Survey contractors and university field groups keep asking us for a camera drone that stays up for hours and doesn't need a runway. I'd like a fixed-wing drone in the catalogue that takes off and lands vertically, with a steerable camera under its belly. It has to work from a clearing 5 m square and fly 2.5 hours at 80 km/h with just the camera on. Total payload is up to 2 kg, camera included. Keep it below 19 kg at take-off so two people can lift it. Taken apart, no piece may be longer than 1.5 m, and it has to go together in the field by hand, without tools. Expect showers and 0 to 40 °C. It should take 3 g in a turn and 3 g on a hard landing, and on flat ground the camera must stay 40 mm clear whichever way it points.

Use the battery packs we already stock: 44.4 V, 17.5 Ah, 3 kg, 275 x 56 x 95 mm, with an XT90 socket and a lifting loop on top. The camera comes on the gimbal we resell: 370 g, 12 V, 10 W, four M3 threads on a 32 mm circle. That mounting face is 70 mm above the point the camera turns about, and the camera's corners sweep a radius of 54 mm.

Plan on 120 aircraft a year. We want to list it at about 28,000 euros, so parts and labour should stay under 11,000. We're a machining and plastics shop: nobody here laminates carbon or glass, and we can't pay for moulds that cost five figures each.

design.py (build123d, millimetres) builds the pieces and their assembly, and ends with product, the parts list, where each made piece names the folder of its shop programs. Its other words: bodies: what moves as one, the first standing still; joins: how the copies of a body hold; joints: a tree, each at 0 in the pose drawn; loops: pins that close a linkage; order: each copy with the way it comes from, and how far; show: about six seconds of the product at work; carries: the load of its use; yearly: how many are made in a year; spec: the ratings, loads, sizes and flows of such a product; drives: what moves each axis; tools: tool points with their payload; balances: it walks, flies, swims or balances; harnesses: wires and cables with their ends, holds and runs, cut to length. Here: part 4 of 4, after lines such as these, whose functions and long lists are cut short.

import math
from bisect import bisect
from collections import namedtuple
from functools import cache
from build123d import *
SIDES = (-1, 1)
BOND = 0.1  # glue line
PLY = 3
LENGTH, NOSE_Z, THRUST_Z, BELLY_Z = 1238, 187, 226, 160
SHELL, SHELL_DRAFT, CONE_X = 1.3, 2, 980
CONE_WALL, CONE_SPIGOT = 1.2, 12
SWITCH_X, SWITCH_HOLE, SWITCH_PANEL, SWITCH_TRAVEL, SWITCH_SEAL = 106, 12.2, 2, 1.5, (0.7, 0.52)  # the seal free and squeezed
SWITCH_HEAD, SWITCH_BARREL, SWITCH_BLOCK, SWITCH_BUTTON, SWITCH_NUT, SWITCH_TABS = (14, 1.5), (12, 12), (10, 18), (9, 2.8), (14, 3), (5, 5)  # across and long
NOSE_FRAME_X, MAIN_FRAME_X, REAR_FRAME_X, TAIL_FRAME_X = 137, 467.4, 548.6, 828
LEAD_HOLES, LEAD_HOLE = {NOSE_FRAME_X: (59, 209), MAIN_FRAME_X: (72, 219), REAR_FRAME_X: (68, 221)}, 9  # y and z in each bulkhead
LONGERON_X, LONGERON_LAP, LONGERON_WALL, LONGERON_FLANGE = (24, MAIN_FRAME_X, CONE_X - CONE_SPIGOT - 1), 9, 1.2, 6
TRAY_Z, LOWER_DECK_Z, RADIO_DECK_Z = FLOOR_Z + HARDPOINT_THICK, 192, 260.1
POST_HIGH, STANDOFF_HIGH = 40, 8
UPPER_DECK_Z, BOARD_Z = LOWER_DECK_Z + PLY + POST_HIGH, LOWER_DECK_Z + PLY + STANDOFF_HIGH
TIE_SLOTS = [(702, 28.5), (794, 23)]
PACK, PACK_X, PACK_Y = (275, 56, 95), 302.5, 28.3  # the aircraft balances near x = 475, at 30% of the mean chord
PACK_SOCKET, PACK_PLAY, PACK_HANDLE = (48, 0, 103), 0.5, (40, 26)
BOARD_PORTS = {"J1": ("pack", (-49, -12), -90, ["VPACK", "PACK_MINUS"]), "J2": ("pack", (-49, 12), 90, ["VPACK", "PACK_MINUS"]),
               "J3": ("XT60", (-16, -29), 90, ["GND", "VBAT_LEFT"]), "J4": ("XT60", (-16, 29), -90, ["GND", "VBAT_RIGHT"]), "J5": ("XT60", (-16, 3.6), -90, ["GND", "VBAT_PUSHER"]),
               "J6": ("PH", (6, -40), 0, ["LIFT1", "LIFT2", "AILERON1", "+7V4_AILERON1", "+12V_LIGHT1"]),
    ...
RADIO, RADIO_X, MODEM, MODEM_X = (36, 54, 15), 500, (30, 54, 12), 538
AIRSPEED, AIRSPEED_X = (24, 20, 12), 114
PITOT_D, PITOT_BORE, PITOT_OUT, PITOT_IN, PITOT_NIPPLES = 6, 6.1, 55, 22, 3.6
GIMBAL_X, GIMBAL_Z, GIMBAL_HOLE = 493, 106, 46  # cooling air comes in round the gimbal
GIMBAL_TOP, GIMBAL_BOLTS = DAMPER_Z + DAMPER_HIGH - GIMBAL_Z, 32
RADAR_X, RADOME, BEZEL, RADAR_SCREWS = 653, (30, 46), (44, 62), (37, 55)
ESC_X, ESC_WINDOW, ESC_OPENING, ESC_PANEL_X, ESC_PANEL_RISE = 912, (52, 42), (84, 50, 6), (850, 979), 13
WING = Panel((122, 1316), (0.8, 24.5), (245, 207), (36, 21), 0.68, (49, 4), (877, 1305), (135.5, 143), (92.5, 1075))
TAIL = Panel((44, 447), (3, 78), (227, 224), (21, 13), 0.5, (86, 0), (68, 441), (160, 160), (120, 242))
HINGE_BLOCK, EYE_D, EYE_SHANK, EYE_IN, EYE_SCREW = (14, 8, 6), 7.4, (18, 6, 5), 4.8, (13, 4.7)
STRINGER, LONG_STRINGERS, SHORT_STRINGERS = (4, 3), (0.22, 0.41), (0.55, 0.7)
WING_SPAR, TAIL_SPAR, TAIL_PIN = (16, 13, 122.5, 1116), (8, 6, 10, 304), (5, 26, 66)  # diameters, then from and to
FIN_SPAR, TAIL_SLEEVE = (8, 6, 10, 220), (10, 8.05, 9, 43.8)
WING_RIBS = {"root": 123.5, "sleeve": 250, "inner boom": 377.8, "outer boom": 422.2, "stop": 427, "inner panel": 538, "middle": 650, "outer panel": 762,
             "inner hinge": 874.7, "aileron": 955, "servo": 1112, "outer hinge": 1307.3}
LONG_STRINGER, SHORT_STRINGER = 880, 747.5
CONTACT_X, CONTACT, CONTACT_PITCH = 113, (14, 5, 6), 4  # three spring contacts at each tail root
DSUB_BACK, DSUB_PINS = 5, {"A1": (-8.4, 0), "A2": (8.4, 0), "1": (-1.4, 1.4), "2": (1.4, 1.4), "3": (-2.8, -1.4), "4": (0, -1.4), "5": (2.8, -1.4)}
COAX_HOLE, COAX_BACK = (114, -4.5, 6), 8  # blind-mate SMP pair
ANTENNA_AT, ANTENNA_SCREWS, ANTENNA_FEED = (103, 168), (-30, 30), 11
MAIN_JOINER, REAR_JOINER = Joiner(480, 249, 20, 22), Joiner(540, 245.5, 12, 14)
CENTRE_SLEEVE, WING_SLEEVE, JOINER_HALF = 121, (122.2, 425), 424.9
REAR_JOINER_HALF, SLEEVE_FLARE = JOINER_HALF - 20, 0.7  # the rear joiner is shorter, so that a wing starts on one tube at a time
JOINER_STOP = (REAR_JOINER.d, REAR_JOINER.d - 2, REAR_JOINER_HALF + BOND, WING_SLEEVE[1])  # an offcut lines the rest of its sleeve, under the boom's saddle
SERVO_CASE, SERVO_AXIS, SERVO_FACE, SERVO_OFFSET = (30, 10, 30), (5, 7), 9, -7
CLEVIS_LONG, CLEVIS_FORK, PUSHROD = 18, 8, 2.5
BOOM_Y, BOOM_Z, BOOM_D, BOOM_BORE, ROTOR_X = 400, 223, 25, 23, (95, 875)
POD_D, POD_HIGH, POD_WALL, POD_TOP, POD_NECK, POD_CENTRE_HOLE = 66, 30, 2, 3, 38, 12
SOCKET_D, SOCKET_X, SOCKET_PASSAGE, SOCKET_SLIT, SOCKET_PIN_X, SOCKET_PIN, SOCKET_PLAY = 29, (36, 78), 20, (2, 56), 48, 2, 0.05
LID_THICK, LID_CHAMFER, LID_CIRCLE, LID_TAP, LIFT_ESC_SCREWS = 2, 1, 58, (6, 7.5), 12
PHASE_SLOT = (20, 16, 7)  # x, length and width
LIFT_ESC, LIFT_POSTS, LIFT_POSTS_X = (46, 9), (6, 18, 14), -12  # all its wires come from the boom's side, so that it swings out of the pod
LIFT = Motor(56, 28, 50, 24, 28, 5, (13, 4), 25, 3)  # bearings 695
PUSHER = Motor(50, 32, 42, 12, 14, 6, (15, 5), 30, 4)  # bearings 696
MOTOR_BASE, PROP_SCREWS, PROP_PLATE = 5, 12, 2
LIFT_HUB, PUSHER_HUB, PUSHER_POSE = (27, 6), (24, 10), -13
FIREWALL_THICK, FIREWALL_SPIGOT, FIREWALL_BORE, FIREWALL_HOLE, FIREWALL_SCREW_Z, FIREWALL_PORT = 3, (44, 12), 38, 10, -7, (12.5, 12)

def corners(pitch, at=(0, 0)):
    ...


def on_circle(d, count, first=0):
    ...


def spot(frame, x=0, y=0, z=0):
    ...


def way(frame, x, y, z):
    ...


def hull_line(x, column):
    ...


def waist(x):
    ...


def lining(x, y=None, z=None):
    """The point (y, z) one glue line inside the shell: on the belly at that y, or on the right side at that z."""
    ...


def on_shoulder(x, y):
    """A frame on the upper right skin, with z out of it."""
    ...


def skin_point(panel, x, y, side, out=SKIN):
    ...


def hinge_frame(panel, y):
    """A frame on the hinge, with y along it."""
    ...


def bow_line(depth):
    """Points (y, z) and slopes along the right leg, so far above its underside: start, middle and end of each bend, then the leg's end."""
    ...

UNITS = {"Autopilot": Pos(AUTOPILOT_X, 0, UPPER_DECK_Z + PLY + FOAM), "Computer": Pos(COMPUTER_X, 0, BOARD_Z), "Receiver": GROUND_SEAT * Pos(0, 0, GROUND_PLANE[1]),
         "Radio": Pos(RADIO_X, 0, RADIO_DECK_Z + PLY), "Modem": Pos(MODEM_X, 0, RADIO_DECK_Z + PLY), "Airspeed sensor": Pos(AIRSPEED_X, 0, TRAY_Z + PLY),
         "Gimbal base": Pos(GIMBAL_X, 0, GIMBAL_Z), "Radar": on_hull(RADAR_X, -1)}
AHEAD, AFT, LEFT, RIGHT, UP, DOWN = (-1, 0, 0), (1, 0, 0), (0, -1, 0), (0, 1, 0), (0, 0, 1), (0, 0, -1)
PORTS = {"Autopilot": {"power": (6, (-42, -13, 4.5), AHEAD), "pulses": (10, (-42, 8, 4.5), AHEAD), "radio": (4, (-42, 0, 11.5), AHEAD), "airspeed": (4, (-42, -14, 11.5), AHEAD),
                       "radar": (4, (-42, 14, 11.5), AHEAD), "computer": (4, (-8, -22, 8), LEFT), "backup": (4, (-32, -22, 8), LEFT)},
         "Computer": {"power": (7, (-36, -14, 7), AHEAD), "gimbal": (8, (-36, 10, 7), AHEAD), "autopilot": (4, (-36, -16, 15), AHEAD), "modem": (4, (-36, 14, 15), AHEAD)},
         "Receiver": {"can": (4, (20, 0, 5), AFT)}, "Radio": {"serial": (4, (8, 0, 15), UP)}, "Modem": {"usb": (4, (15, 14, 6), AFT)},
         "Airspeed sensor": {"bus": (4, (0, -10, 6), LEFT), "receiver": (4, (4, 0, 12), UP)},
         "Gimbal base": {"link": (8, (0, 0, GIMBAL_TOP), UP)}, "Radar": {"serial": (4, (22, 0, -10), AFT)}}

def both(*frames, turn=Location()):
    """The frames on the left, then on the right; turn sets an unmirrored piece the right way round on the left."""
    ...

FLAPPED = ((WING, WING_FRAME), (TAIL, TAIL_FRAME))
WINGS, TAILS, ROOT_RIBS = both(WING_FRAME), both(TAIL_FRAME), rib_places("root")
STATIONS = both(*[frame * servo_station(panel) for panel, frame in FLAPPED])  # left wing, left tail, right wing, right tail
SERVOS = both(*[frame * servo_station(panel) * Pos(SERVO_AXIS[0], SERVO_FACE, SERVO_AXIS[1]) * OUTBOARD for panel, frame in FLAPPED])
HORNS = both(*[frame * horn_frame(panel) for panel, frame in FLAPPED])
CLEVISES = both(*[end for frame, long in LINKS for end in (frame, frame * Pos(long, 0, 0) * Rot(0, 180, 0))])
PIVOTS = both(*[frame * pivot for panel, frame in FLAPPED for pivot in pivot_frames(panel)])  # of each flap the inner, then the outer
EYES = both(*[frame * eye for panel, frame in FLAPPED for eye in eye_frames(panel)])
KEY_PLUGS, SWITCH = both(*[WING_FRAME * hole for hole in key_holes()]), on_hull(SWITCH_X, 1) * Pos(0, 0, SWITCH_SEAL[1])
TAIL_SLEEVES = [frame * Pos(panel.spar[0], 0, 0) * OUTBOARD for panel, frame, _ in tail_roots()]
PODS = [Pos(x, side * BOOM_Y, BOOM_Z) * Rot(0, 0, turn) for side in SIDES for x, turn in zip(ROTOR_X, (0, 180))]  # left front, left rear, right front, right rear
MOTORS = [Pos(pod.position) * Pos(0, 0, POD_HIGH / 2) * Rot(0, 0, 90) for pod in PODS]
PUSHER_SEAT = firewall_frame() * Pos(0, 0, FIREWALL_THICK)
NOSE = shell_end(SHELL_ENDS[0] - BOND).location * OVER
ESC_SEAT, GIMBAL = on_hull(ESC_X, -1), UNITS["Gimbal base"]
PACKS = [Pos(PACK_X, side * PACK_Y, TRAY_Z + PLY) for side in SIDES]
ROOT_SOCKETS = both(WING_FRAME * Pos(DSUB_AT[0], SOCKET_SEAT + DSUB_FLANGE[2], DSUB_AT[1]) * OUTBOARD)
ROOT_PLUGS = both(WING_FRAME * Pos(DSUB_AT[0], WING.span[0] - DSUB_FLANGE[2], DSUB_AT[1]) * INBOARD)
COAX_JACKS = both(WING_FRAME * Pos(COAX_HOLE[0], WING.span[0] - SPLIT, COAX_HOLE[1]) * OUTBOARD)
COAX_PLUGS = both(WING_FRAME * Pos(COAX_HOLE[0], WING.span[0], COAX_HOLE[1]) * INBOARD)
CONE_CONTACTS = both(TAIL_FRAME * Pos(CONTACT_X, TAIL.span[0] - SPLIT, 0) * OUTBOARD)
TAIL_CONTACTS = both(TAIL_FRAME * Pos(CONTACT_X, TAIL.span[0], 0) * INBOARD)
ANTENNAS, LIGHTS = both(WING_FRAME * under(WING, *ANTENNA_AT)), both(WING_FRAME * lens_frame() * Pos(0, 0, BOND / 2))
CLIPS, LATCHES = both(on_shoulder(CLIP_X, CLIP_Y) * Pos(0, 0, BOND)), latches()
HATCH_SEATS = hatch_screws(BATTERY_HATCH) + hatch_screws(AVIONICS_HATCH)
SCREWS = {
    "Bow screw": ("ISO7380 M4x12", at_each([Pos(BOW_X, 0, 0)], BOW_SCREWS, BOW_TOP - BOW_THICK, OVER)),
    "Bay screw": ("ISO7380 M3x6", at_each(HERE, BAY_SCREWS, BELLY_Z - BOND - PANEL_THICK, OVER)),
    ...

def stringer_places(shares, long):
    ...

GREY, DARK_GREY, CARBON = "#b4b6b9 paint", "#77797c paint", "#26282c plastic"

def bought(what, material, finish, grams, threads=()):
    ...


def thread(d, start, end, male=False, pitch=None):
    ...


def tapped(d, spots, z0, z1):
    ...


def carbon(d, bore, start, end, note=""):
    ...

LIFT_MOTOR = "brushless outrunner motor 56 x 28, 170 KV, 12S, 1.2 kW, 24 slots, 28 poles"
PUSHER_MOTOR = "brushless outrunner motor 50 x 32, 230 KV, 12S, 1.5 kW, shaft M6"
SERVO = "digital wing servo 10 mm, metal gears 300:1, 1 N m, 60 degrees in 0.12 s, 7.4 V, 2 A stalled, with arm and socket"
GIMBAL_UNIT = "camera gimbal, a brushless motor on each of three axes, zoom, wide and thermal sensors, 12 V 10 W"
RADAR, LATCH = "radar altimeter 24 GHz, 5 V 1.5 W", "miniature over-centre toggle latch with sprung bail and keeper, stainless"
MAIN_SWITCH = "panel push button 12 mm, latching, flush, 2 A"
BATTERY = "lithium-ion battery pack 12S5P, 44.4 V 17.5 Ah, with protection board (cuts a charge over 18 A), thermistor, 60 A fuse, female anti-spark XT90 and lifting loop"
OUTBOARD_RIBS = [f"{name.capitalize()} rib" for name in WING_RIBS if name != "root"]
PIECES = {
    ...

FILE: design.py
    "Main switch button": bought(MAIN_SWITCH, "stainless steel 304", "stainless steel", 0.8),
    "Main switch nut": bought(MAIN_SWITCH, "nickel brass", "nickel", 1.1, [thread(SWITCH_BARREL[0], (0, 0, -SWITCH_PANEL), (0, 0, -SWITCH_PANEL - SWITCH_NUT[1]), pitch=0.75)]),
    "Switch seal": bought("flat sealing ring 14 x 12 x 0.7", "rubber EPDM", "black rubber", 0.04),
    "Deck post": bought(f"hexagon standoff M3 x {POST_HIGH}, tapped through, aluminium", "aluminium", "aluminium", 2, tapped(3, [(0, 0)], 0, POST_HIGH)),
    "Standoff": bought(f"hexagon standoff M3 x {STANDOFF_HIGH}, tapped through, aluminium", "aluminium", "aluminium", 0.4, tapped(3, [(0, 0)], 0, STANDOFF_HIGH)),
    "Clevis": bought("clevis M2.5, 18 long, for a 1.5 pin", "stainless steel", "stainless steel", 1.3, [thread(PUSHROD, (CLEVIS_LONG, 0, 0), (CLEVIS_FORK, 0, 0))]),
    "Main centre sleeve": carbon(MAIN_JOINER.sleeve, MAIN_JOINER.d + BOND, -CENTRE_SLEEVE, CENTRE_SLEEVE),
    "Rear centre sleeve": carbon(REAR_JOINER.sleeve, REAR_JOINER.d + BOND, -CENTRE_SLEEVE, CENTRE_SLEEVE),
    "Main wing sleeve": carbon(MAIN_JOINER.sleeve, MAIN_JOINER.d + BOND, *WING_SLEEVE),
    "Rear wing sleeve": carbon(REAR_JOINER.sleeve, REAR_JOINER.d + BOND, *WING_SLEEVE),
    "Main joiner": carbon(MAIN_JOINER.d, MAIN_JOINER.d - 3, -JOINER_HALF, JOINER_HALF),
    "Rear joiner": carbon(REAR_JOINER.d, REAR_JOINER.d - 2, -REAR_JOINER_HALF, REAR_JOINER_HALF),
    "Joiner stop": carbon(*JOINER_STOP),
    "Wing spar": carbon(*WING_SPAR),
    **{f"{name} stringer": bought(f"square carbon tube {STRINGER[0]} x {STRINGER[0]}, bore {STRINGER[1]}, {long:.0f} long", "carbon fibre", CARBON, round(0.0138 * long, 1))
       for name, long in (("Long", LONG_STRINGER), ("Short", SHORT_STRINGER))},
    "Tail sleeve": carbon(*TAIL_SLEEVE),
    "Tail spar": carbon(*TAIL_SPAR),
    "Fin spar": carbon(*FIN_SPAR),
    "Locating pin": carbon(TAIL_PIN[0], 0, *TAIL_PIN[1:]),
    "Boom": carbon(BOOM_D, BOOM_BORE, ROTOR_X[0] + SOCKET_X[0], ROTOR_X[1] - SOCKET_X[0], ", slotted and drilled"),
    "Lift motor base": bought(LIFT_MOTOR, "aluminium 7075", "aluminium", 32, tapped(LIFT.bolt, on_circle(LIFT.bolts, 4, 45), 0, MOTOR_BASE)),
    "Lift motor stator": bought(LIFT_MOTOR, "copper on silicon steel", "copper", 140),
    "Lift motor bell": bought(LIFT_MOTOR, "aluminium and steel", "aluminium", 78, tapped(3, on_circle(PROP_SCREWS, 2), LIFT.high, LIFT.high - 5.6)),
    "Lift motor bearing": bought(LIFT_MOTOR, "bearing steel", "steel", 2.5),
    "Pusher motor base": bought(PUSHER_MOTOR, "aluminium 7075", "aluminium", 28, tapped(PUSHER.bolt, on_circle(PUSHER.bolts, 4, 45), 0, MOTOR_BASE)),
    "Pusher motor stator": bought(PUSHER_MOTOR, "copper on silicon steel", "copper", 130),
    "Pusher motor bell": bought(PUSHER_MOTOR, "aluminium and steel", "aluminium", 92, [thread(6, (0, 0, PUSHER.high + PUSHER_HUB[1] + 8), (0, 0, PUSHER.high + 7), True)]),
    "Pusher motor bearing": bought(PUSHER_MOTOR, "bearing steel", "steel", 4),
    "Anticlockwise propeller": bought("carbon propeller 21 x 6.5 inch, CCW", "carbon fibre", CARBON, 55),
    "Clockwise propeller": bought("carbon propeller 21 x 6.5 inch, CW", "carbon fibre", CARBON, 55),
    "Pusher propeller": bought("carbon pusher propeller 16 x 12 inch", "carbon fibre", CARBON, 42),
    "Propeller plate": bought("propeller clamp plate 21, two holes 12 apart", "aluminium", "black anodised", 2),
    "Lift controller": bought("round brushless speed controller 12S 40 A, sensorless, potted", "aluminium and FR4", "black plastic", 42, tapped(2.5, on_circle(LIFT_ESC_SCREWS, 2), 0, 5)),
    "Pusher controller": bought("brushless speed controller 12S 80 A with heat sink", "aluminium and FR4", "black anodised", 85),
    "Servo case": bought(SERVO, "aluminium", "#b02020 paint", 26),
    "Servo arm": bought(SERVO, "steel and aluminium", "black anodised", 3),
    "Latch body": bought(LATCH, "stainless steel", "stainless steel", 3.5),
    "Latch keeper": bought(LATCH, "stainless steel", "stainless steel", 0.7),
    "Root socket": bought("D-sub 7W2 socket, two 40 A and five 5 A solder contacts", "steel and PBT", "zinc steel", 12),
    "Root plug": bought("D-sub 7W2 plug, two 40 A and five 5 A solder contacts", "steel and PBT", "zinc steel", 11),
    "Coax jack": bought("blind-mate SMP bulkhead jack, floating 0.5, with coaxial lead", "brass", "brass", 1.1),
    "Coax plug": bought("blind-mate SMP bulkhead plug with coaxial lead", "brass", "brass", 1.5),
    "Cone contact": bought("spring contact block, 3 pins, 3 A, stroke 2, with leads 600 long", "PBT and brass", "black plastic", 1),
    "Tail contact": bought("contact pad block, 3 pads, 3 A", "PBT and brass", "black plastic", 1),
    "Blade antenna": bought("blade antenna 2.4 GHz with U.FL socket", "PC and copper", "black plastic", 14),
    "Gimbal base": bought(GIMBAL_UNIT, "aluminium", DARK_GREY, 85, tapped(3, on_circle(GIMBAL_BOLTS, 4, 45), GIMBAL_TOP, GIMBAL_TOP - 6)),
    "Gimbal pan arm": bought(GIMBAL_UNIT, "aluminium", DARK_GREY, 45),
    "Gimbal yoke": bought(GIMBAL_UNIT, "aluminium", GREY, 70),
    "Camera body": bought(GIMBAL_UNIT, "aluminium", "#9a9c9f paint", 150),
    "Camera face": bought(GIMBAL_UNIT, "PC", "black plastic", 4),
    "Camera optics": bought(GIMBAL_UNIT, "glass", "#4a5068 plastic", 16),
    "Gimbal damper": bought("gimbal damping ball 12 x 11, barbed stems for holes of 5", "rubber CR", "black rubber", 1.2),
    "Battery pack": bought(BATTERY, "lithium-ion cells", "#2f5fa8 plastic", 3000),
    "Pack strap": {**bought("hook-and-loop battery strap 20 x 500", "fabric", "black fabric", 9), "flexible": True},
    "Autopilot": bought("autopilot with three IMUs, two barometers, two supply inputs and ports limited to 1 A each, 5 V 3 W", "aluminium and FR4", "#d9701e paint", 60),
    "Computer": bought("onboard computer with 512 GB drive, heat sink and fan, 12 V 15 W", "aluminium and FR4", "black anodised", 150),
    "Receiver": bought("RTK GNSS receiver with compass and buzzer, 5 V 1 W", "PC and FR4", "black plastic", 35),
    "Radio": bought("telemetry and control radio 2.4 GHz, two antenna ports, 5 V 3 W", "aluminium and FR4", "aluminium", 45),
    "Modem": bought("5G and wireless LAN modem with built-in antennas, 5 V 4 W", "PC and FR4", "dark grey plastic", 32),
    "Airspeed sensor": bought("digital airspeed sensor with two CAN sockets, 5 V 0.1 W", "PC and FR4", "black plastic", 8),
    "Pitot tube": bought("pitot-static tube 6 x 77, two nipples", "aluminium", "aluminium", 5),
    "Radar": bought(RADAR, "aluminium and FR4", "black anodised", 60, tapped(2.5, corners(RADAR_SCREWS), -SHELL - BOND, -8)),
    "Radome": bought(RADAR, "PC", "#2436b4 plastic", 5),
}

# ---------------------------------------------------------------- joins and order of assembly


def one(*names):
    return [f"{name}-1" for name in names]


def lot(name, k, size=1):
    """The k-th lot of so many copies, counted from 0."""
    return [f"{name}-{k * size + i + 1}" for i in range(size)]


def put(copies, direction=None, travel=60):
    copies = [copies] if isinstance(copies, str) else copies
    return {"put": copies, **({"from": list(direction), "travel": travel} if direction is not None else {})}


def drive_in(name, k=0, size=None):
    """Steps for the k-th lot of screws of that name: one step for each direction."""
    size, steps = size or len(SCREWS[name][1]), {}
    for copy, frame in zip(lot(name, k, size), SCREWS[name][1][k * size:]):
        steps.setdefault(tuple(round(v, 5) for v in way(frame, 0, 0, 1)), []).append(copy)
    return [put(copies, direction, 16) for direction, copies in steps.items()]


def group(name, *steps):
    return {"group": name, "steps": list(steps)}


def bonded(copy, *others, by="glue"):
    return [[copy, other, by] for other in others]


def motor_copies(name, k):
    return lot(f"{name} motor base", k) + lot(f"{name} motor stator", k) + lot(f"{name} motor bell", k) + lot(f"{name} motor bearing", k, 2)


HANDS = ("Left", "Right")
ROTORS = ("left front rotor", "left rear rotor", "right front rotor", "right rear rotor")
PROPELLERS = ("Anticlockwise propeller-1", "Clockwise propeller-1", "Clockwise propeller-2", "Anticlockwise propeller-2")
FLAPS = [f"{hand} {flap}" for hand in HANDS for flap in ("aileron", "ruddervator")]
PUSHRODS = [f"{flap} rod-{k}" for k in (1, 2) for flap in ("Aileron", "Ruddervator")]
GIMBAL_COPIES = one("Gimbal base", "Gimbal pan arm", "Gimbal yoke", "Camera body", "Camera face", "Camera optics")


def pivot_groups(n):
    return [group(f"pivot {i + 1}", put(lot(f"{name} pivot", n)), put(lot("Hinge eye", i), way(PIVOTS[i], *DOWN), 25)) for i, name in enumerate(("Inner", "Outer"), 2 * n)]


def hang_flap(n):
    """On the closed panel: the flap slides onto its eyes from behind."""
    path = [list(way(EYES[2 * n], *AFT) * EYE_SHANK[0]), list(way((WINGS, TAILS)[n % 2][n // 2], *AFT) * 80)]
    return [*[put(f"@pivot {i + 1}", way(PIVOTS[i], *UP), 25) for i in (2 * n, 2 * n + 1)], {"put": one(FLAPS[n]), "path": path}, *drive_in("Eye screw", n, 2)]


def fit_latch(k):
    return [put(lot("Latch body", k) + lot("Latch keeper", k), way(LATCHES[k], *UP), 15), *drive_in("Latch screw", k, 2)]


def fit_servo(n):
    out = way(STATIONS[n], 0, 0, -1)
    return [put(f"{HANDS[n // 2]} {('wing', 'tail')[n % 2]} servo frame-1", -out), put(lot("Servo case", n) + lot("Servo arm", n), out), *drive_in("Servo screw", n, 2)]


def pushrod_group(n):
    return group(f"{FLAPS[n]} pushrod", put(PUSHRODS[n]), *[put(lot(name, k), way(CLEVISES[k], *AHEAD), 15) for name in ("Rod nut", "Clevis") for k in (2 * n, 2 * n + 1)])


def link_flap(n):
    out = way(STATIONS[n], 0, 0, -1)
    return [put(lot("Horn", n), way(HORNS[n], 0, 0, -1)), put(f"@{FLAPS[n]} pushrod", out), put(lot("Clevis pin", n, 2), way(STATIONS[n], 0, 1, 0), 10),
            put(lot(f"{HANDS[n // 2]} servo cover", n % 2), out), *drive_in("Cover screw", n, 4)]


def wing_steps(k):
    hand, side, n = HANDS[k], SIDES[k], 2 * k
    up, out, ahead = way(WINGS[k], *UP), way(WINGS[k], 0, side, 0), way(WINGS[k], *AHEAD)
    pods = [group(f"pod {p + 1}", put(lot("Motor pod", p)), put(motor_copies("Lift", p), UP), *drive_in("Motor screw", p, 4), put(lot("Pod collar", p, 2), way(PODS[p], 1, 0, 0))) for p in (n, n + 1)]
    return [
        *pods, pushrod_group(n), *pivot_groups(n), group(f"{hand} rear sleeve", put(lot("Rear wing sleeve", k)), put(lot("Joiner stop", k), (0, side, 0))),
        group(f"{hand} wing frame", put(lot("Wing spar", k)), put(f"{hand} root rib-1", -out), put(lot("Latch block", k) + lot("Coax plug", k), out),
              *[put(lot(name, k), out, 900) for name in OUTBOARD_RIBS[:-1]],
              put(lot("Main saddle", k) + lot("Rear saddle", k), DOWN), put(lot("Main wing sleeve", k), (0, -side, 0), 320), put(f"@{hand} rear sleeve", (0, -side, 0), 320),
              put(lot("Root plug", k), -out), *drive_in("Plug screw", k, 2), put(lot("Aileron web", k), up), put(lot("Outer hinge rib", k), out), put(lot("Hinge block", n, 2), up),
              *[put(lot(f"{name} stringer", n + i), way(stringer_places(shares, long)[n + i], 0, -side, 0), 20)
                for name, shares, long in (("Long", LONG_STRINGERS, LONG_STRINGER), ("Short", SHORT_STRINGERS, SHORT_STRINGER)) for i in (0, 1)],
              put(f"{hand} inner nose strip-1", ahead), put(f"{hand} outer nose strip-1", ahead)),
        group(f"{hand} wing", put(f"{hand} lower wing skin-1"), put(lot("Nut plate", k, 2), up), put(f"@{hand} wing frame", up),
              put(lot("Boom", k), DOWN), put(lot("Boom cap", k, 2), DOWN), *drive_in("Cap screw", k, 4), *drive_in("Boom pin screw", k, 2), put(f"{hand} boom fairing-1", DOWN),
              put(lot("Blade antenna", k), way(ANTENNAS[k], 0, 0, -1)), *drive_in("Antenna screw", k, 2), *fit_servo(n),
              put(f"{hand} wing tip-1", out), put(lot("Light board", k), way(LIGHTS[k], 0, 0, 1)),
              *[step for p in (n, n + 1) for step in (put(f"@pod {p + 1}", way(PODS[p], -1, 0, 0)), *drive_in("Pod pin screw", p, 2), *drive_in("Collar screw", p, 2), put(lot("Lift controller", p), DOWN))],
              put(lot("Pod lid", k, 2), DOWN), *drive_in("Heat sink screw", k, 4), *drive_in("Lid screw", k, 8),
              put(f"{hand} upper wing skin-1", up), *[put(lot("Key plug", n + i, 3), way(KEY_PLUGS[3 * (n + i)], *UP), 10) for i in (0, 1)],
              put(f"{('Red', 'Green')[k]} lens-1", way(LIGHTS[k], 0, 0, 1)), *hang_flap(n), *link_flap(n))]


def tail_steps(k):
    hand, n = HANDS[k], 2 * k + 1
    up, out = way(TAILS[k], 0, 0, 1), way(TAILS[k], 0, SIDES[k], 0)
    return [
        pushrod_group(n), *pivot_groups(n),
        group(f"{hand} tail frame", put(lot("Tail spar", k)), put(lot("Tail root", k), -out, 80), put(lot("Locating pin", k) + lot("Tail contact", k), -out),
              put(lot("Inner tail rib", k), out, 150), put(lot("Outer tail rib", k), out), put(lot("Tail web", k), up), put(lot("Tail hinge rib", k), out),
              put(lot("Hinge block", n, 2), up), put(lot("Tail nose strip", k), AHEAD)),
        group(f"{hand} tail", put(f"{hand} lower tail skin-1"), put(f"@{hand} tail frame", up), *fit_servo(n), put(lot("Tail tip", k), out),
              put(f"{hand} upper tail skin-1", up), *hang_flap(n), *link_flap(n)),
        put(f"@{hand} tail", out)]


ORDER = [
    put("Lower shell-1"), put(one("Hardpoint", "Bay frame") + lot("Nut plate", 2, 2), UP), put("Tray bearer-1", UP),
    put(one("Radar", "Radome"), way(UNITS["Radar"], 0, 0, -1)), put("Radar bezel-1", way(UNITS["Radar"], 0, 0, 1)), *drive_in("Radar screw"),
    group("lower deck", put("Lower deck-1"), put(lot("Standoff", 0, 8) + lot("Deck post", 0, 4), UP), *drive_in("Standoff screw"), *drive_in("Post screw", 0, 4)),
    # The straps go round the bare tray, and lie open until the packs are in
    group("skeleton", put("Battery tray-1"), {"put": lot("Pack strap", 0, 2), "in_place": "threaded"}, put("Keel-1", LEFT), put("Keel-2", RIGHT),
          put("Nose bulkhead-1", AHEAD), put("Main bulkhead-1", AFT), put(lot("Wing carrier", 0, 2), AFT), put("Rear bulkhead-1", AFT), put("@lower deck", AFT), put("Tail bulkhead-1", AFT),
          *[put(f"{hand} {part} longeron-1", (0, side, 0)) for hand, side in zip(HANDS, SIDES) for part in ("front", "rear")],
          put(lot("Pack stop", 0, 2) + one("Airspeed sensor", "Ground plane"), UP), put("Receiver-1", UP)),
    put("@skeleton", UP), put(one("Power board", "Computer"), UP), *drive_in("Board screw"),
    put("Pitot sleeve-1", way(NOSE, *UP)), put("Pitot tube-1", way(NOSE, *UP)),
    group("tail cone", put("Tail cone-1"), *[put(lot("Tail sleeve", k), way(seat, *UP)) for k, seat in enumerate(TAIL_SLEEVES)],
          *[put(lot("Cone contact", k), way(CONE_CONTACTS[k], 0, 0, 1)) for k in (0, 1)]), put("@tail cone", UP, 80),
    group("controller", put("Controller panel-1"), put("Pusher controller-1", way(ESC_SEAT, 0, 0, -1)), *drive_in("Controller screw")),
    put("@controller", way(ESC_SEAT, 0, 0, 1)), *drive_in("Panel screw"), *drive_in("Cone screw"),
    group("pusher", put("Firewall-1"), put(motor_copies("Pusher", 0), AFT), *drive_in("Pusher screw")), put("@pusher", AFT), *drive_in("Firewall screw"),
    group("upper shell", put("Upper shell-1"), put(one("Battery rim", "Avionics rim"), DOWN, 130),
          put("Switch seal-1", UP), put(one("Main switch", "Main switch button"), way(SWITCH, *UP)), put("Main switch nut-1", way(SWITCH, *DOWN))),
    put("@upper shell", UP, 150), *[put(lot("Hatch insert", k), way(seat, 0, 0, 1)) for k, seat in enumerate(HATCH_SEATS)], put(one("Battery gasket", "Avionics gasket"), UP),
    put(one("Main centre sleeve", "Rear centre sleeve"), RIGHT, 260),
    *[step for k, hand in enumerate(HANDS) for step in (
        group(f"{hand} root", put(f"{hand} root fairing-1"), put(lot("Coax jack", k), way(ROOT_SOCKETS[k], *DOWN), 80)), put(f"@{hand} root", (0, SIDES[k], 0), 80),
        group(f"{hand} root socket", put(lot("Root socket", k))), put(f"@{hand} root socket", way(ROOT_SOCKETS[k], *UP)), *drive_in("Socket screw", k, 2))],
    {"put": ["Radio deck-1"], "path": [[0, 0, 5], [40, 0, 0], [0, 0, 70]]}, {"put": ["Radio-1"], "path": [[0, 0, 2], [25, 0, 0], [0, 0, 70]]}, put("Modem-1", UP),
    put("Upper deck-1", UP), put("Damping pad-1", UP), put("Autopilot-1", UP), *drive_in("Post screw", 1, 4),
    group("bow", put("Landing bow-1"), *[put(f"{hand} foot-1", (0, side * math.cos(bow_line(0)[-1][2]), -math.sin(bow_line(0)[-1][2]))) for hand, side in zip(HANDS, SIDES)]),
    put("@bow", DOWN), *drive_in("Bow screw"),
    group("payload", put("Bay plate-1"), put(lot("Gimbal damper", 0, 4), UP), put("Damper plate-1", UP), put(GIMBAL_COPIES, DOWN), *drive_in("Gimbal screw")),
    put("@payload", DOWN), *drive_in("Bay screw"),
    *tail_steps(0), *tail_steps(1),
    group("fin", put("Left fin skin-1"), put(one("Fin root", "Fin shoe"), RIGHT), put(["Fin spar-1", "Locating pin-3"], UP, 220),
          put("Fin nose strip-1", RIGHT), put("Right fin skin-1", RIGHT)), put("@fin", DOWN),
    *fit_latch(0), *fit_latch(1), *fit_latch(2),
    # The joiners bottom in the left wing and go through the fuselage with it; once that is latched, the right wing cannot push them back
    *wing_steps(0), group("Left wing with joiners", put("@Left wing"), put(one("Main joiner", "Rear joiner"), RIGHT, 330)), put("@Left wing with joiners", LEFT, 570), *fit_latch(3),
    *wing_steps(1), put("@Right wing", RIGHT, 330), *fit_latch(4),
    *[put(lot("Battery pack", k), UP, 150) for k in (0, 1)],
    put(list(PROPELLERS), UP), put(lot("Propeller plate", 0, 4), UP), *drive_in("Propeller screw"),
    put("Pusher propeller-1", AFT), put("Pusher washer-1", AFT), put("Spinner nut-1", AFT),
    # The thumb screws pick up their retainers as they are first driven; from then on they stay in the hatch, and lift it as they are undone
    put(lot("Screw retainer", 0, 4), UP), put(one("Battery hatch", "Avionics hatch"), UP), *[put(lot("Hatch screw", k), way(seat, *UP), 15) for k, seat in enumerate(HATCH_SEATS)],
    *[put(lot("Hatch clip", k), way(clip, 0, 0, 1)) for k, clip in enumerate(CLIPS)], *drive_in("Clip screw"),
]


def side_joins(k):
    hand, at = HANDS[k], lambda *names: [f"{name}-{k + 1}" for name in names]
    wing_ribs, tail_ribs = one(f"{hand} root rib") + at(*OUTBOARD_RIBS), at("Tail root", "Inner tail rib", "Outer tail rib", "Tail hinge rib")
    upper, lower, tip = one(f"{hand} upper wing skin", f"{hand} lower wing skin", f"{hand} wing tip")
    tail_upper, tail_lower = one(f"{hand} upper tail skin", f"{hand} lower tail skin")
    return [
        *bonded(f"{hand} root fairing-1", *one("Upper shell", "Main centre sleeve", "Rear centre sleeve"), *at("Coax jack")),
        *bonded(*at("Wing spar"), *wing_ribs[:-1]), *bonded(*at("Aileron web"), *wing_ribs[-4:]), *bonded(wing_ribs[0], *at("Latch block", "Coax plug")),
        *bonded(*at("Main wing sleeve", "Main saddle"), *wing_ribs[:4]), *bonded(*at("Rear wing sleeve", "Rear saddle", "Joiner stop"), *wing_ribs[:4]),
        *bonded(lower, upper, tip, *wing_ribs, *at("Aileron web"), *one(f"{hand} boom fairing", f"{hand} wing servo frame"), *lot("Nut plate", k, 2)),
        *bonded(upper, tip, *wing_ribs, *at("Aileron web"), f"{hand} wing servo frame-1"), *bonded(tip, *at("Light board"), f"{('Red', 'Green')[k]} lens-1"),
        *[join for copy in lot("Long stringer", k, 2) for join in bonded(copy, upper, *wing_ribs[1:-2])],
        *[join for copy in lot("Short stringer", k, 2) for join in bonded(copy, upper, *wing_ribs[1:-4])],
        *bonded(f"{hand} inner nose strip-1", upper, lower, *wing_ribs[1:7]), *bonded(f"{hand} outer nose strip-1", upper, lower, *wing_ribs[7:-1]),
        *bonded(upper, *at("Latch block")), *bonded(upper, *lot("Key plug", k, 6), by="snap"), *bonded(*at("Tail nose strip"), tail_upper, tail_lower, *tail_ribs[1:3]),
        *bonded(*at("Wing carrier"), *one("Main bulkhead", "Rear bulkhead", "Main centre sleeve", "Rear centre sleeve")),
        *bonded(*at("Keel"), *one("Nose bulkhead", "Main bulkhead", "Battery tray", "Hardpoint", "Lower shell")),
        *bonded(f"{hand} front longeron-1", *one("Lower shell", "Upper shell", "Ground plane"), *BULKHEADS[:2]), *bonded(f"{hand} rear longeron-1", *one("Lower shell", "Upper shell"), *BULKHEADS[1:]),
        *bonded(*at("Tail spar"), *tail_ribs[:-1]), *bonded(*at("Tail web"), *tail_ribs), *bonded(*at("Tail root", "Locating pin", "Tail contact")),
        *bonded(tail_lower, tail_upper), *[join for skin in (tail_lower, tail_upper) for join in bonded(skin, *tail_ribs, *at("Tail web", "Tail tip"), f"{hand} tail servo frame-1")],
        *[[nut, seat, "glue"] for nut, seat in zip(lot("Hinge block", k, 4), at("Inner hinge rib", "Outer hinge rib", "Tail root", "Tail hinge rib"))],
        *bonded("Tail cone-1", *at("Cone contact")), *bonded("Landing bow-1", f"{hand} foot-1")]


BULKHEADS = one("Nose bulkhead", "Main bulkhead", "Rear bulkhead", "Tail bulkhead")
JOINS = [
    *bonded("Lower shell-1", *BULKHEADS, *one("Upper shell", "Tail cone", "Hardpoint", "Bay frame", "Pitot sleeve"), *lot("Nut plate", 2, 2)),
    *bonded("Upper shell-1", *BULKHEADS, *one("Tail cone", "Battery rim", "Avionics rim", "Pitot sleeve")), *bonded("Pitot sleeve-1", "Pitot tube-1"),
    *bonded("Battery tray-1", *one("Nose bulkhead", "Hardpoint", "Tray bearer"), *lot("Pack stop", 0, 2)), *bonded("Tray bearer-1", "Bay frame-1"), *bonded("Lower deck-1", *BULKHEADS[2:]),
    *bonded("Radio deck-1", *BULKHEADS[1:3]), *bonded("Main bulkhead-1", "Bay frame-1"), *bonded("Tail cone-1", *lot("Tail sleeve", 0, 3)),
    *bonded("Battery tray-1", *lot("Pack strap", 0, 2), by="tie"),  # drawn tight round packs and tray, and closed by hook and loop
    *bonded("Battery rim-1", "Battery gasket-1"), *bonded("Avionics rim-1", "Avionics gasket-1"),
    *bonded("Battery rim-1", *lot("Hatch insert", 0, 2), by="press"), *bonded("Avionics rim-1", *lot("Hatch insert", 1, 2), by="press"),  # knurled, and melted in
    # The units of the next two lines sit on double-sided tape, and peel off for service
    *bonded("Battery tray-1", "Airspeed sensor-1"), *bonded("Radio deck-1", *one("Radio", "Modem")),
    *bonded("Ground plane-1", "Receiver-1"), *bonded("Damping pad-1", *one("Upper deck", "Autopilot")),
    *bonded("Bay plate-1", *lot("Gimbal damper", 0, 4), by="snap"), *bonded("Damper plate-1", *lot("Gimbal damper", 0, 4), by="snap"),
    *bonded("Left fin skin-1", *one("Right fin skin", "Fin root", "Fin shoe", "Fin nose strip")), *bonded("Right fin skin-1", *one("Fin root", "Fin shoe", "Fin nose strip")),
    *bonded("Fin spar-1", *one("Fin root", "Fin shoe")), *bonded("Fin root-1", "Locating pin-3"),
    *[[f"Horn-{n + 1}", f"{flap}-1", "glue"] for n, flap in enumerate(FLAPS)], *[[f"Clevis pin-{n}", f"Clevis-{n}", "press"] for n in range(1, 9)],
    *side_joins(0), *side_joins(1),
]

# ---------------------------------------------------------------- axes


def hinge(name, frame, axis, limits=None, on="airframe"):
    return {"name": name, "type": "hinge", "on": on, "moves": name, "at": list(frame.position), "axis": list(way(frame, *axis)), **({"range": limits} if limits else {})}


def drive(joint, fixed, moving, rated, peak, speed):
    return {"joint": joint, "by": [fixed, moving], "rated": rated, "peak": peak, "speed": speed}


BODIES = {"airframe": [], "pusher": one("Pusher motor bell", "Pusher propeller", "Pusher washer", "Spinner nut"),
          "gimbal pan": GIMBAL_COPIES[1:2], "gimbal roll": GIMBAL_COPIES[2:3], "gimbal tilt": GIMBAL_COPIES[3:], "main switch": one("Main switch button")}
JOINTS = [hinge("pusher", PUSHER_SEAT, UP), hinge("gimbal pan", GIMBAL, UP, [-160, 160]),
          hinge("gimbal roll", GIMBAL, AFT, [-40, 40], "gimbal pan"), hinge("gimbal tilt", GIMBAL, RIGHT, [-90, 25], "gimbal roll"),
          {**hinge("main switch", SWITCH, DOWN, [0, SWITCH_TRAVEL]), "type": "slide", "holds_by": one("Main switch", "Main switch button")}]
DRIVES = [drive("pusher", "Pusher motor stator-1", "Pusher motor bell-1", 0.9, 1.6, 8500 * 6), drive("gimbal pan", *GIMBAL_COPIES[0:2], 0.08, 0.15, 90),
          drive("gimbal roll", *GIMBAL_COPIES[1:3], 0.05, 0.1, 90), drive("gimbal tilt", *GIMBAL_COPIES[2:4], 0.05, 0.1, 90)]
LOOPS = []
for n, rotor in enumerate(ROTORS):
    BODIES[rotor] = [PROPELLERS[n], *lot("Lift motor bell", n), *lot("Propeller plate", n), *lot("Propeller screw", n, 2)]
    JOINTS.append(hinge(rotor, MOTORS[n], UP if PROPELLERS[n].startswith("Anti") else DOWN))
    DRIVES.append(drive(rotor, *lot("Lift motor stator", n), *lot("Lift motor bell", n), 1.2, 2, 5500 * 6))
for n, axis in enumerate(both(*[frame * hinge_frame(panel, panel.servo[1]) for panel, frame in FLAPPED])):  # a positive angle is trailing edge down
    name = FLAPS[n].lower()
    BODIES[name] = one(FLAPS[n]) + lot("Horn", n) + lot("Hinge eye", n, 2) + lot("Eye screw", n, 2)
    BODIES[f"{name} servo"] = lot("Servo arm", n)
    BODIES[f"{name} rod"] = [PUSHRODS[n], *lot("Rod nut", n, 2), *lot("Clevis", n, 2), *lot("Clevis pin", n, 2)]
    JOINTS += [hinge(name, axis, RIGHT, ([-22, 28], [-28, 20])[n % 2]), hinge(f"{name} servo", SERVOS[n], UP), hinge(f"{name} rod", CLEVISES[2 * n], RIGHT, on=f"{name} servo")]
    LOOPS.append({"between": [f"{name} rod", name], "at": list(CLEVISES[2 * n + 1].position), "axis": list(way(axis, *RIGHT))})
    DRIVES.append(drive(name, *lot("Servo case", n), *lot("Servo arm", n), *((0.6, 1), (0.5, 0.85))[n % 2], 300))  # at the surface, where its linkage is weakest


# ---------------------------------------------------------------- wiring
# VBAT       44.4 V from both packs in parallel, each with a 60 A fuse. At 16.5 kg: 52 A in hover, 11 A in cruise, 28 A at top speed; for seconds, 80 A in transition and 98 A at full lift.
#            Pack leads > main transistors and shunt on the power board > a fuse and an XT60 for each wing (60 A) and for the pusher (40 A), all on AWG12 silicone (200 C):
#            root looms > wing looms > lift controllers > phase leads; tail loom > pusher controller.
# STOP       The main switch on the nose, pushed in, turns the main transistors off: all drives and rails are dead, and the navigation lights go out.
#            A broken lead leaves them on, so that it cannot stop a flight. The motors are armed by radio once the crew stands clear.
# Each of the four rails below has a 5 A regulator behind a 2 A fuse, and each lead that leaves it a fuse of its own.
# +12V       2.5 A: computer (3.5 A fuse; through it gimbal and modem), each navigation light (0.5 A), and a 2 A module for the autopilot's backup 5 V (2.5 A).
# +5V        1.7 A: autopilot (2.5 A fuse), and through its limited ports radio, radar, airspeed sensor and GNSS receiver.
# +7V4_WING  4 A with both aileron servos stalled (2.5 A fuse each), by the root looms and wing looms.
# +7V4_TAIL  4 A with both ruddervator servos stalled (2.5 A fuse each), by the tail loom and the contacts at the tail's roots.
# The autopilot's nine pulse lines cross the power board. The motors are sensorless.
# Each root loom is soldered to its socket on the bench; its plugs go in through the root fairing.
COAX, HOSE = {"kind": "coax 50 ohm", "d": 1.4}, {"kind": "silicone hose 3x1.5", "d": 3}
LONGERON_TAPES = {"bay": 572, "wing": 508, "rear": 420, "middle": 305, "front": 190}
WING_TAPES = [(110, 470), (102, 590), (94, 710), (90, 830), (87, 920), (84, 990), (66, 1028), (72, 1140), (72, 1255)]


def end(copy, frame, at, out, by, **more):
    return {"on": copy, "by": by, "at": list(spot(frame, *at)), "out": list(way(frame, *out)), **more}


def in_row(copy, frame, at, out, row, pitch, by="solder"):
    return end(copy, frame, at, out, by, row=list(way(frame, *row)), pitch=pitch)


def port(unit, name, **more):
    pins, at, out = PORTS[unit][name]
    return end(f"{unit}-1", UNITS[unit], at, out, f"JST GH {pins}", row=list(way(UNITS[unit], *(AFT if out[1] else RIGHT))), keyed=f"sleeve marked {name}", **more)


def on_board(ref, **more):
    return {"board": "Power board-1", "ref": ref, "out": list(UP), "keyed": f"sleeve marked {ref}", **more}


def solder_cups(copy, frame, male=False):
    return end(copy, frame, (0, 0, -DSUB_BACK), DOWN, "solder", pins={pin: list(spot(frame, x, -y if male else y, -DSUB_BACK)) for pin, (x, y) in DSUB_PINS.items()})


def tie(copy, at):
    return {"tie": copy, "at": list(at), "along": list(AFT), "after": copy}


def taped(copy, at, along=AFT, **more):
    return {"by": "tape", "on": copy, "at": list(at), "along": list(along), **more}


def fork(at, along=AFT):
    return {"at": list(at), "along": list(along)}


def harness(name, after, ends, runs, wires, **holds):
    plain = lambda run: [list(step) if isinstance(step, (tuple, Vector)) else step for step in run]
    return {"name": name, "after": after, "ends": ends, "holds": holds, "runs": [{**run, "via": plain(run["via"])} if isinstance(run, dict) else plain(run) for run in runs], "wires": wires}


def signal_lead(name, after, a, b, nets, *route, amps=0.3, **holds):
    """Twisted wires from pin to like pin."""
    colours = iter(("yellow", "green", "blue", "white", "orange", "violet", "grey", "brown", "pink"))
    wires = [[net, f"a.{pin}", f"b.{pin}", *((f"AWG26 PTFE {'red' if net[0] == '+' else 'black'}", amps) if net[0] == "+" or net == "GND" else (f"AWG28 PTFE {next(colours)}", 0.02))]
             for pin, net in enumerate(nets, 1) if net]
    return harness(name, after, {"a": a, "b": b}, [{"via": ["a", *route, "b"], "cover": "twisted"}], wires, **holds)


def ready_made(name, after, cable, a, b, *route):
    return {**harness(name, after, {"a": a, "b": b}, [["a", *route, "b"]], []), "cables": [{**cable, "from": "a", "to": "b"}]}


def phase_leads(name, after, motor, controller, gauge, amps, *route, **holds):
    wires = [[net, f"motor.{pin}", f"controller.{pin}", f"{gauge} silicone {colour}", amps] for pin, (net, colour) in enumerate(zip("UVW", ("blue", "yellow", "orange")), 1)]
    return harness(name, after, {"motor": motor, "controller": controller}, [["motor", *route, "controller"]], wires, **holds)


def servo_lead(n):
    return end(f"Servo case-{n + 1}", SERVOS[n], (SERVO_OFFSET, 0, -SERVO_CASE[2]), DOWN, "JST PA 3", row=list(way(SERVOS[n], *AFT)), fitted_in_place=True)


def servo_wires(pulse, starts, to):
    return [[net, start, f"{to}.{pin}", f"AWG24 PTFE {colour}", amps] for pin, (net, start, colour, amps) in enumerate(zip((pulse, f"+7V4_{pulse}", "GND"), starts, ("orange", "red", "brown"), (0.02, 0.6, 0.6)), 1)]


def longeron_tapes(side, **more):
    def tape(x):
        y, z = lining(x, z=waist(x) + LONGERON_LAP)
        return taped(f"{HANDS[side > 0]} {'rear' if x > LONGERON_X[1] else 'front'} longeron-1", (x, side * (y - 4), z + 1.3), **more)

    return {name: tape(x) for name, x in LONGERON_TAPES.items()}


def along_longeron(side):
    """A run from the avionics bay into the nose, through the bulkheads' holes."""
    nose, main, rear = ((x, side * y, z) for x, (y, z) in LEAD_HOLES.items())
    return ["bay", 70, rear, "wing", 95, main, "rear", 120, "middle", 120, "front", 140, nose]

def side_harnesses(k):
    hand, s, n, fitted = HANDS[k], SIDES[k], 2 * k, f"@{HANDS[k]} root socket"
    wing, tail = (lambda x, y, z, frame=frame: spot(frame, x, s * y, z) for frame in (WINGS[k], TAILS[k]))
    on_floor = lambda x, y: wing(*skin_point(WING, x, y, -1, -1.7))
    outward, lower_skin, signals = way(WINGS[k], 0, s, 0), f"{hand} lower wing skin-1", BOARD_PORTS[f"J{6 + k}"][3]
    posts = lambda p: end(f"Lift controller-{p + 1}", PODS[p], (LIFT_POSTS_X, 0, -2.3), AFT, "solder", row=list(RIGHT), pitch=4)
    supply = BOARD_PORTS[f"J{3 + k}"][3][1]
    feeds = [wire for pod, pulse, pin in (("front", signals[0], 1), ("rear", signals[1], 2)) for wire in (
        [supply, "plug.A1", f"{pod}.1", "AWG12 silicone red", 13], [pulse, f"plug.{pin}", f"{pod}.2", "AWG24 PTFE white", 0.02], ["GND", "plug.A2", f"{pod}.3", "AWG12 silicone black", 13])]
    return [
        harness(f"{hand} pack lead", "Power board-1",
                {"board": on_board(f"J{1 + k}"), "pack": end(f"Battery pack-{k + 1}", PACKS[k], PACK_SOCKET, AFT, "XT90", row=list(RIGHT), keyed="the packs are alike", after="Spinner nut-1")},
                [["board", 120, (555, s * 20, 221), (505, s * 26, 224), "frame", 125, (450, s * PACK_Y, 248), (428, s * PACK_Y, 274), "pack"]],
                [["VPACK", "board.1", "pack.1", "AWG10 silicone red", 40], ["PACK_MINUS", "board.2", "pack.2", "AWG10 silicone black", 40]],
                frame=taped("Main bulkhead-1", (MAIN_FRAME_X, s * PACK_Y, 229))),
        harness(f"{hand} root loom", f"Root socket-{k + 1}",
                {"power": on_board(f"J{3 + k}", after=fitted), "signal": on_board(f"J{6 + k}", after=fitted), "socket": solder_cups(f"Root socket-{k + 1}", ROOT_SOCKETS[k])},
                [["socket", 100, (512, s * 80, 243), (513, s * 60, 238), (526, s * 42, 232), "frame", 13.5, "fork", 66, (578, s * 36, 238), (592, s * 30, 253), "power"],
                 ["fork", 85, (590, s * 46, 226), (617, s * 45, 227), "signal"]],
                [[supply, "power.2", "socket.A1", "AWG12 silicone red", 26], ["GND", "power.1", "socket.A2", "AWG12 silicone black", 26],
                 *[[net, f"signal.{pin}", f"socket.{pin}", f"AWG24 PTFE {colour}", 0.6 if net.startswith("+7V4") else 0.05] for pin, (net, colour) in enumerate(zip(signals, ("white", "grey", "orange", "red", "yellow")), 1)]],
                frame=taped("Rear bulkhead-1", (REAR_FRAME_X, s * 39, 231), after=fitted), fork=fork((562, s * 39, 231))),
        harness(f"{hand} wing loom", f"Lift controller-{n + 2}",
                {"plug": solder_cups(f"Root plug-{k + 1}", ROOT_PLUGS[k], male=True), "front": posts(n), "rear": posts(n + 1), "servo": servo_lead(n),
                 "light": {"board": f"Light board-{k + 1}", "ref": "J1", "out": list(way(LIGHTS[k], *DOWN))}},
                [["plug", 132, wing(103, 190, 8), "root", 108, "fork"],  # with slack to draw the plug out of the root rib
                 {"via": ["fork", 410, (508, s * 385, 249), (504, s * 399, 237), (485, s * BOOM_Y, BOOM_Z), "front end"], "cover": "braid"}, ["front end", 85, "front"],
                 {"via": ["fork", 355, (516, s * 385, 249), (520, s * 399, 237), (539, s * BOOM_Y, BOOM_Z), "rear end"], "cover": "braid"}, ["rear end", 85, "rear"],
                 {"via": ["fork", 125, wing(114, 400, 11), wing(114, 425, 6), "tape 1", 125, wing(106, 538, 2), "tape 2", 128, wing(98, 650, 2), "tape 3", 125, wing(92, 762, 2),
                          "tape 4", 95, wing(88, 875, 2), "tape 5", 75, wing(85, 955, 2), "tape 6", 76, "servo"], "cover": "twisted"},
                 {"via": ["tape 6", 45, "tape 7", 125, wing(63, 1048, 2), wing(63, 1098, 3), wing(71, 1114, 3), "tape 8", 120, "tape 9", 130, wing(70, 1307, 3), wing(66, 1345, 5), "light"], "cover": "twisted"}],
                [*feeds, *servo_wires(signals[2], ("plug.3", "plug.4", "plug.A2"), "servo"),
                 [f"{signals[4]}>+12V", "plug.5", "light.1", "AWG24 PTFE yellow", 0.05], ["GND", "plug.A2", "light.2", "AWG24 PTFE black", 0.05]],
                root=taped(f"Sleeve rib-{k + 1}", wing(114, WING_RIBS["sleeve"], 2.5), outward), fork=fork(wing(114, 355, 5), outward),
                **{f"tape {i}": taped(lower_skin, on_floor(*at), outward) for i, at in enumerate(WING_TAPES, 1)},
                **{f"{name} end": taped(f"Boom-{k + 1}", (x, s * BOOM_Y, BOOM_Z - 7.4), after=f"Boom-{k + 1}") for name, x in (("front", ROTOR_X[0] + 70), ("rear", ROTOR_X[1] - 70))}),
        *[phase_leads(f"{ROTORS[p].capitalize()} phases", f"Lift controller-{p + 1}", in_row(f"Lift motor base-{p + 1}", PODS[p], (PHASE_SLOT[0], 0, POD_HIGH / 2), DOWN, RIGHT, 3.2, "lead"),
                      in_row(f"Lift controller-{p + 1}", PODS[p], (LIFT_POSTS_X, 0, 5), AFT, RIGHT, 3.5), "AWG16", 18, 40) for p in (n, n + 1)],
        harness(f"{hand} tail lead", f"Servo case-{n + 2}", {"contact": in_row(f"Tail contact-{k + 1}", TAIL_CONTACTS[k], (0, 0, -CONTACT[1]), DOWN, AFT, CONTACT_PITCH), "servo": servo_lead(n + 1)},
                [{"via": ["contact", 85, "spar", 108, tail(112, 180, 0), "servo"], "cover": "twisted"}], servo_wires(f"TAIL{k + 1}", ("contact.1", "contact.2", "contact.3"), "servo"),
                spar=taped(f"Tail spar-{k + 1}", tail(TAIL.spar[0] + TAIL_SPAR[0] / 2 + 1.3, 125, 0), way(TAILS[k], 0, s, 0))),
        ready_made(f"{hand} antenna lead", f"Blade antenna-{k + 1}", COAX, end(f"Coax plug-{k + 1}", COAX_PLUGS[k], (0, 0, -COAX_BACK), DOWN, "lead"),
                   end(f"Blade antenna-{k + 1}", ANTENNAS[k], (ANTENNA_FEED, 0, 7), UP, "U.FL", exit=[0, -s, 0]), 42),
        ready_made(f"{hand} radio lead", f"@{hand} root", COAX, end(f"Coax jack-{k + 1}", COAX_JACKS[k], (0, 0, -COAX_BACK), DOWN, "lead"),
                   end("Radio-1", UNITS["Radio"], (8, s * 20, RADIO[2]), UP, "U.FL", exit=[0, s, 0], keyed="each on its own side", after="Modem-1"),
                   120, (506, s * 82, 235), (502, s * 61, 248), (505, s * 46, 272)),
    ]


SERIAL, CAN = ("+5V", "TX>RX", "RX>TX", "GND"), ("+5V", "CANH", "CANL", "GND")
HARNESSES = [
    *side_harnesses(0), *side_harnesses(1),
    harness("Tail loom", "@controller",
            {"power": on_board("J5"), "signal": on_board("J8"), "controller": in_row("Pusher controller-1", ESC_SEAT, (-ESC_WINDOW[0] / 2 - 3, 0, -14), AHEAD, RIGHT, 4),
             **{hand.lower(): in_row(f"Cone contact-{k + 1}", CONE_CONTACTS[k], (0, 0, -CONTACT[1]), DOWN, AFT, CONTACT_PITCH, "lead") for k, hand in enumerate(HANDS)}},
            [["power", 140, (613, 6, 252), (640, 29, 246), (672, 40, 231), "front"], ["signal", 60, "front"], {"via": ["front", 100, (755, 37, 230), "rear"], "cover": "twisted"},
             {"via": ["rear", 122, (826, 22, 222), (848, -8, 216), "controller"], "cover": "twisted"},
             {"via": ["rear", 120, (828, 26, 227), "roof", 110, "cone", 95, (1052, 0, 224), "fork"], "cover": "sleeve"}, ["fork", 55, (1096, -9, 235), "left"], ["fork", 55, (1096, 9, 235), "right"]],
            [["VBAT_PUSHER", "power.2", "controller.1", "AWG12 silicone red", 28], ["PUSHER", "signal.1", "controller.2", "AWG24 PTFE white", 0.02],
             ["GND", "signal.2", "controller.3", "AWG24 PTFE black", 0.02], ["GND", "power.1", "controller.4", "AWG12 silicone black", 28],
             *servo_wires("TAIL1", ("signal.3", "signal.4", "signal.5"), "left"), *servo_wires("TAIL2", ("signal.6", "signal.7", "signal.8"), "right")],
            **{name: tie("Upper deck-1", (x, y + 9, UPPER_DECK_Z - 4.8)) for name, (x, y) in zip(("front", "rear"), TIE_SLOTS)},
            roof=taped("Upper shell-1", spot(on_shoulder(895, 12), 0, 0, -SHELL - 2.6), after="@upper shell"),
            cone=taped("Tail cone-1", (1000, 0, hull_line(1000, 4) - CONE_WALL - 1.8)), fork=fork((1077, 0, 219))),
    phase_leads("Pusher phases", "@pusher", in_row("Pusher motor base-1", PUSHER_SEAT, (-FIREWALL_PORT[0], 0, 0), DOWN, RIGHT, 3.8, "lead"),
                in_row("Pusher controller-1", ESC_SEAT, (ESC_WINDOW[0] / 2 + 3, 0, -14), AFT, RIGHT, 5), "AWG14", 26, 252, (1112, 0, 236), (1073, -3, 213), "cone", 96, (975, 0, 226),
                cone=taped("Tail cone-1", (1015, CONE_WALL + 4.3 - hull_line(1015, 1), waist(1015)))),
    signal_lead("Autopilot supply", "Autopilot-1", on_board("J9"), port("Autopilot", "power"), BOARD_PORTS["J9"][3], 50, (659, -13, 234), amps=0.8),
    signal_lead("Pulse lines", "Autopilot-1", on_board("J10"), port("Autopilot", "pulses"), BOARD_PORTS["J10"][3], 50, (659, 8, 234), amps=0.1),
    signal_lead("Computer supply", "Computer-1", on_board("J11"), port("Computer", "power"), BOARD_PORTS["J11"][3], 50, (684, -22, 219), amps=0.8),
    signal_lead("Computer link", "Autopilot-1", port("Autopilot", "computer"), port("Computer", "autopilot"), (None, *SERIAL[1:]), 70, (708, -42, 238), (699, -24, 221), amps=0.02),
    signal_lead("Backup supply", "Autopilot-1", on_board("J12"), port("Autopilot", "backup"), BOARD_PORTS["J12"][3], 75, (675, -20, 224), (679, -41, 231), (685, -40, 247), amps=0.85),
    signal_lead("Receiver lead", "Receiver-1", port("Airspeed sensor", "receiver"), port("Receiver", "can"), CAN, 50, (108, 0, 203)),
    signal_lead("Radio lead", "Autopilot-1", port("Autopilot", "radio"), port("Radio", "serial"), SERIAL, 140, "modem", 45, amps=0.6,
                modem=taped("Modem-1", spot(UNITS["Modem"], 6, 0, MODEM[2] + 1.3))),
    signal_lead("Modem lead", "Modem-1", port("Computer", "modem"), port("Modem", "usb"), ("+5V", "D-", "D+", "GND"), 45, "deck", 135, (620, 20, 246), amps=0.8,
                deck=taped("Upper deck-1", (677, 20, UPPER_DECK_Z - 1.4), after="Upper deck-1")),
    signal_lead("Radar lead", "Radar-1", port("Autopilot", "radar", after="Autopilot-1"), port("Radar", "serial"), SERIAL, 120, (656, 20, 243), (682, 25, 213), (690, 8, 194)),
    signal_lead("Gimbal lead", "@lower deck", port("Computer", "gimbal", after="Computer-1"), port("Gimbal base", "link", after="@payload"), ("+12V", "GND", "TD+>RD+", "TD->RD-", "RD+>TD+", "RD->TD-", "CANH", "CANL"),
                50, (696, 2, 205), "rear", 120, "front", 85, (515, 0, 203), amps=0.85,
                **{name: taped("Lower deck-1", (x, 0, LOWER_DECK_Z + PLY + 1.7)) for name, x in (("rear", 670), ("front", 558))}),
    signal_lead("Airspeed lead", "@skeleton", port("Autopilot", "airspeed", after="Autopilot-1"), port("Airspeed sensor", "bus"), CAN,
                135, (645, -45, 245), *along_longeron(-1), (120, -42, 195), **longeron_tapes(-1)),
    harness("Main switch lead", "Main switch nut-1",
            {"board": on_board("J13", after="@upper shell"), "switch": in_row("Main switch-1", SWITCH, (0, 0, -SWITCH_BLOCK[1] - SWITCH_TABS[1]), DOWN, AFT, SWITCH_TABS[0])},
            [{"via": ["board", 60, (592, 54, 226), *along_longeron(1), (122, 30, 212), "switch"], "cover": "twisted"}],
            [[net, f"board.{pin}", f"switch.{pin}", f"AWG26 PTFE {colour}", 0.01] for pin, (net, colour) in enumerate(zip(BOARD_PORTS["J13"][3], ("white", "black")), 1)],
            **longeron_tapes(1, after="@upper shell")),
    *[ready_made(f"{name} pressure hose", "Pitot tube-1", HOSE, end("Pitot tube-1", NOSE, (s * PITOT_NIPPLES / 2, 0, -PITOT_IN), DOWN, "fitting"),
                 end("Airspeed sensor-1", UNITS["Airspeed sensor"], (-AIRSPEED[0] / 2, s * 3, 7), AHEAD, "fitting"), 85) for name, s in zip(("Static", "Total"), SIDES)],
]
product = {
    "name": "VTOL fixed-wing camera drone",
    "yearly": 120,
    "pieces": PIECES,
    "bodies": BODIES,
    "joins": JOINS,
    "joints": JOINTS,
    "loops": LOOPS,
    "drives": DRIVES,
    "tools": [{"on": "Bay plate-1", "at": [GIMBAL_X, 0, BELLY_Z], "payload_kg": 2}],
    "balances": True,
    "harnesses": HARNESSES,
    "order": ORDER,
    "carries": [{"on": ["Bay plate-1"], "newtons": 20}],
    "show": [
        {"move": {"left aileron": 28, "right aileron": -22, "left ruddervator": -28, "right ruddervator": -28}, "seconds": 0.8},
        {"move": {**{rotor: 1080 for rotor in ROTORS}, **{flap.lower(): 0 for flap in FLAPS}, "gimbal tilt": -90}, "seconds": 1.5, "steady": True},
        {"move": {**{rotor: 2160 for rotor in ROTORS}, "pusher": 1080, "gimbal tilt": -30}, "seconds": 1.5, "steady": True},
        {"move": {"pusher": 2160, "left aileron": -22, "right aileron": 28, "left ruddervator": 20, "right ruddervator": -20, "gimbal pan": 120, "gimbal roll": 25}, "seconds": 1.4, "steady": True},
        {"move": {"pusher": 3240, **{flap.lower(): 0 for flap in FLAPS}, "gimbal pan": 0, "gimbal roll": 0, "gimbal tilt": 0}, "seconds": 1.4, "steady": True},
    ],
    # 85% of the packs' 1554 Wh, less 135 Wh for take-off, transition and landing, last 2.5 h at that power.
    "spec": {"grams": 14500 + 370, "volts": 44.4, "watts": 475, "run_hours": 2.5},
}
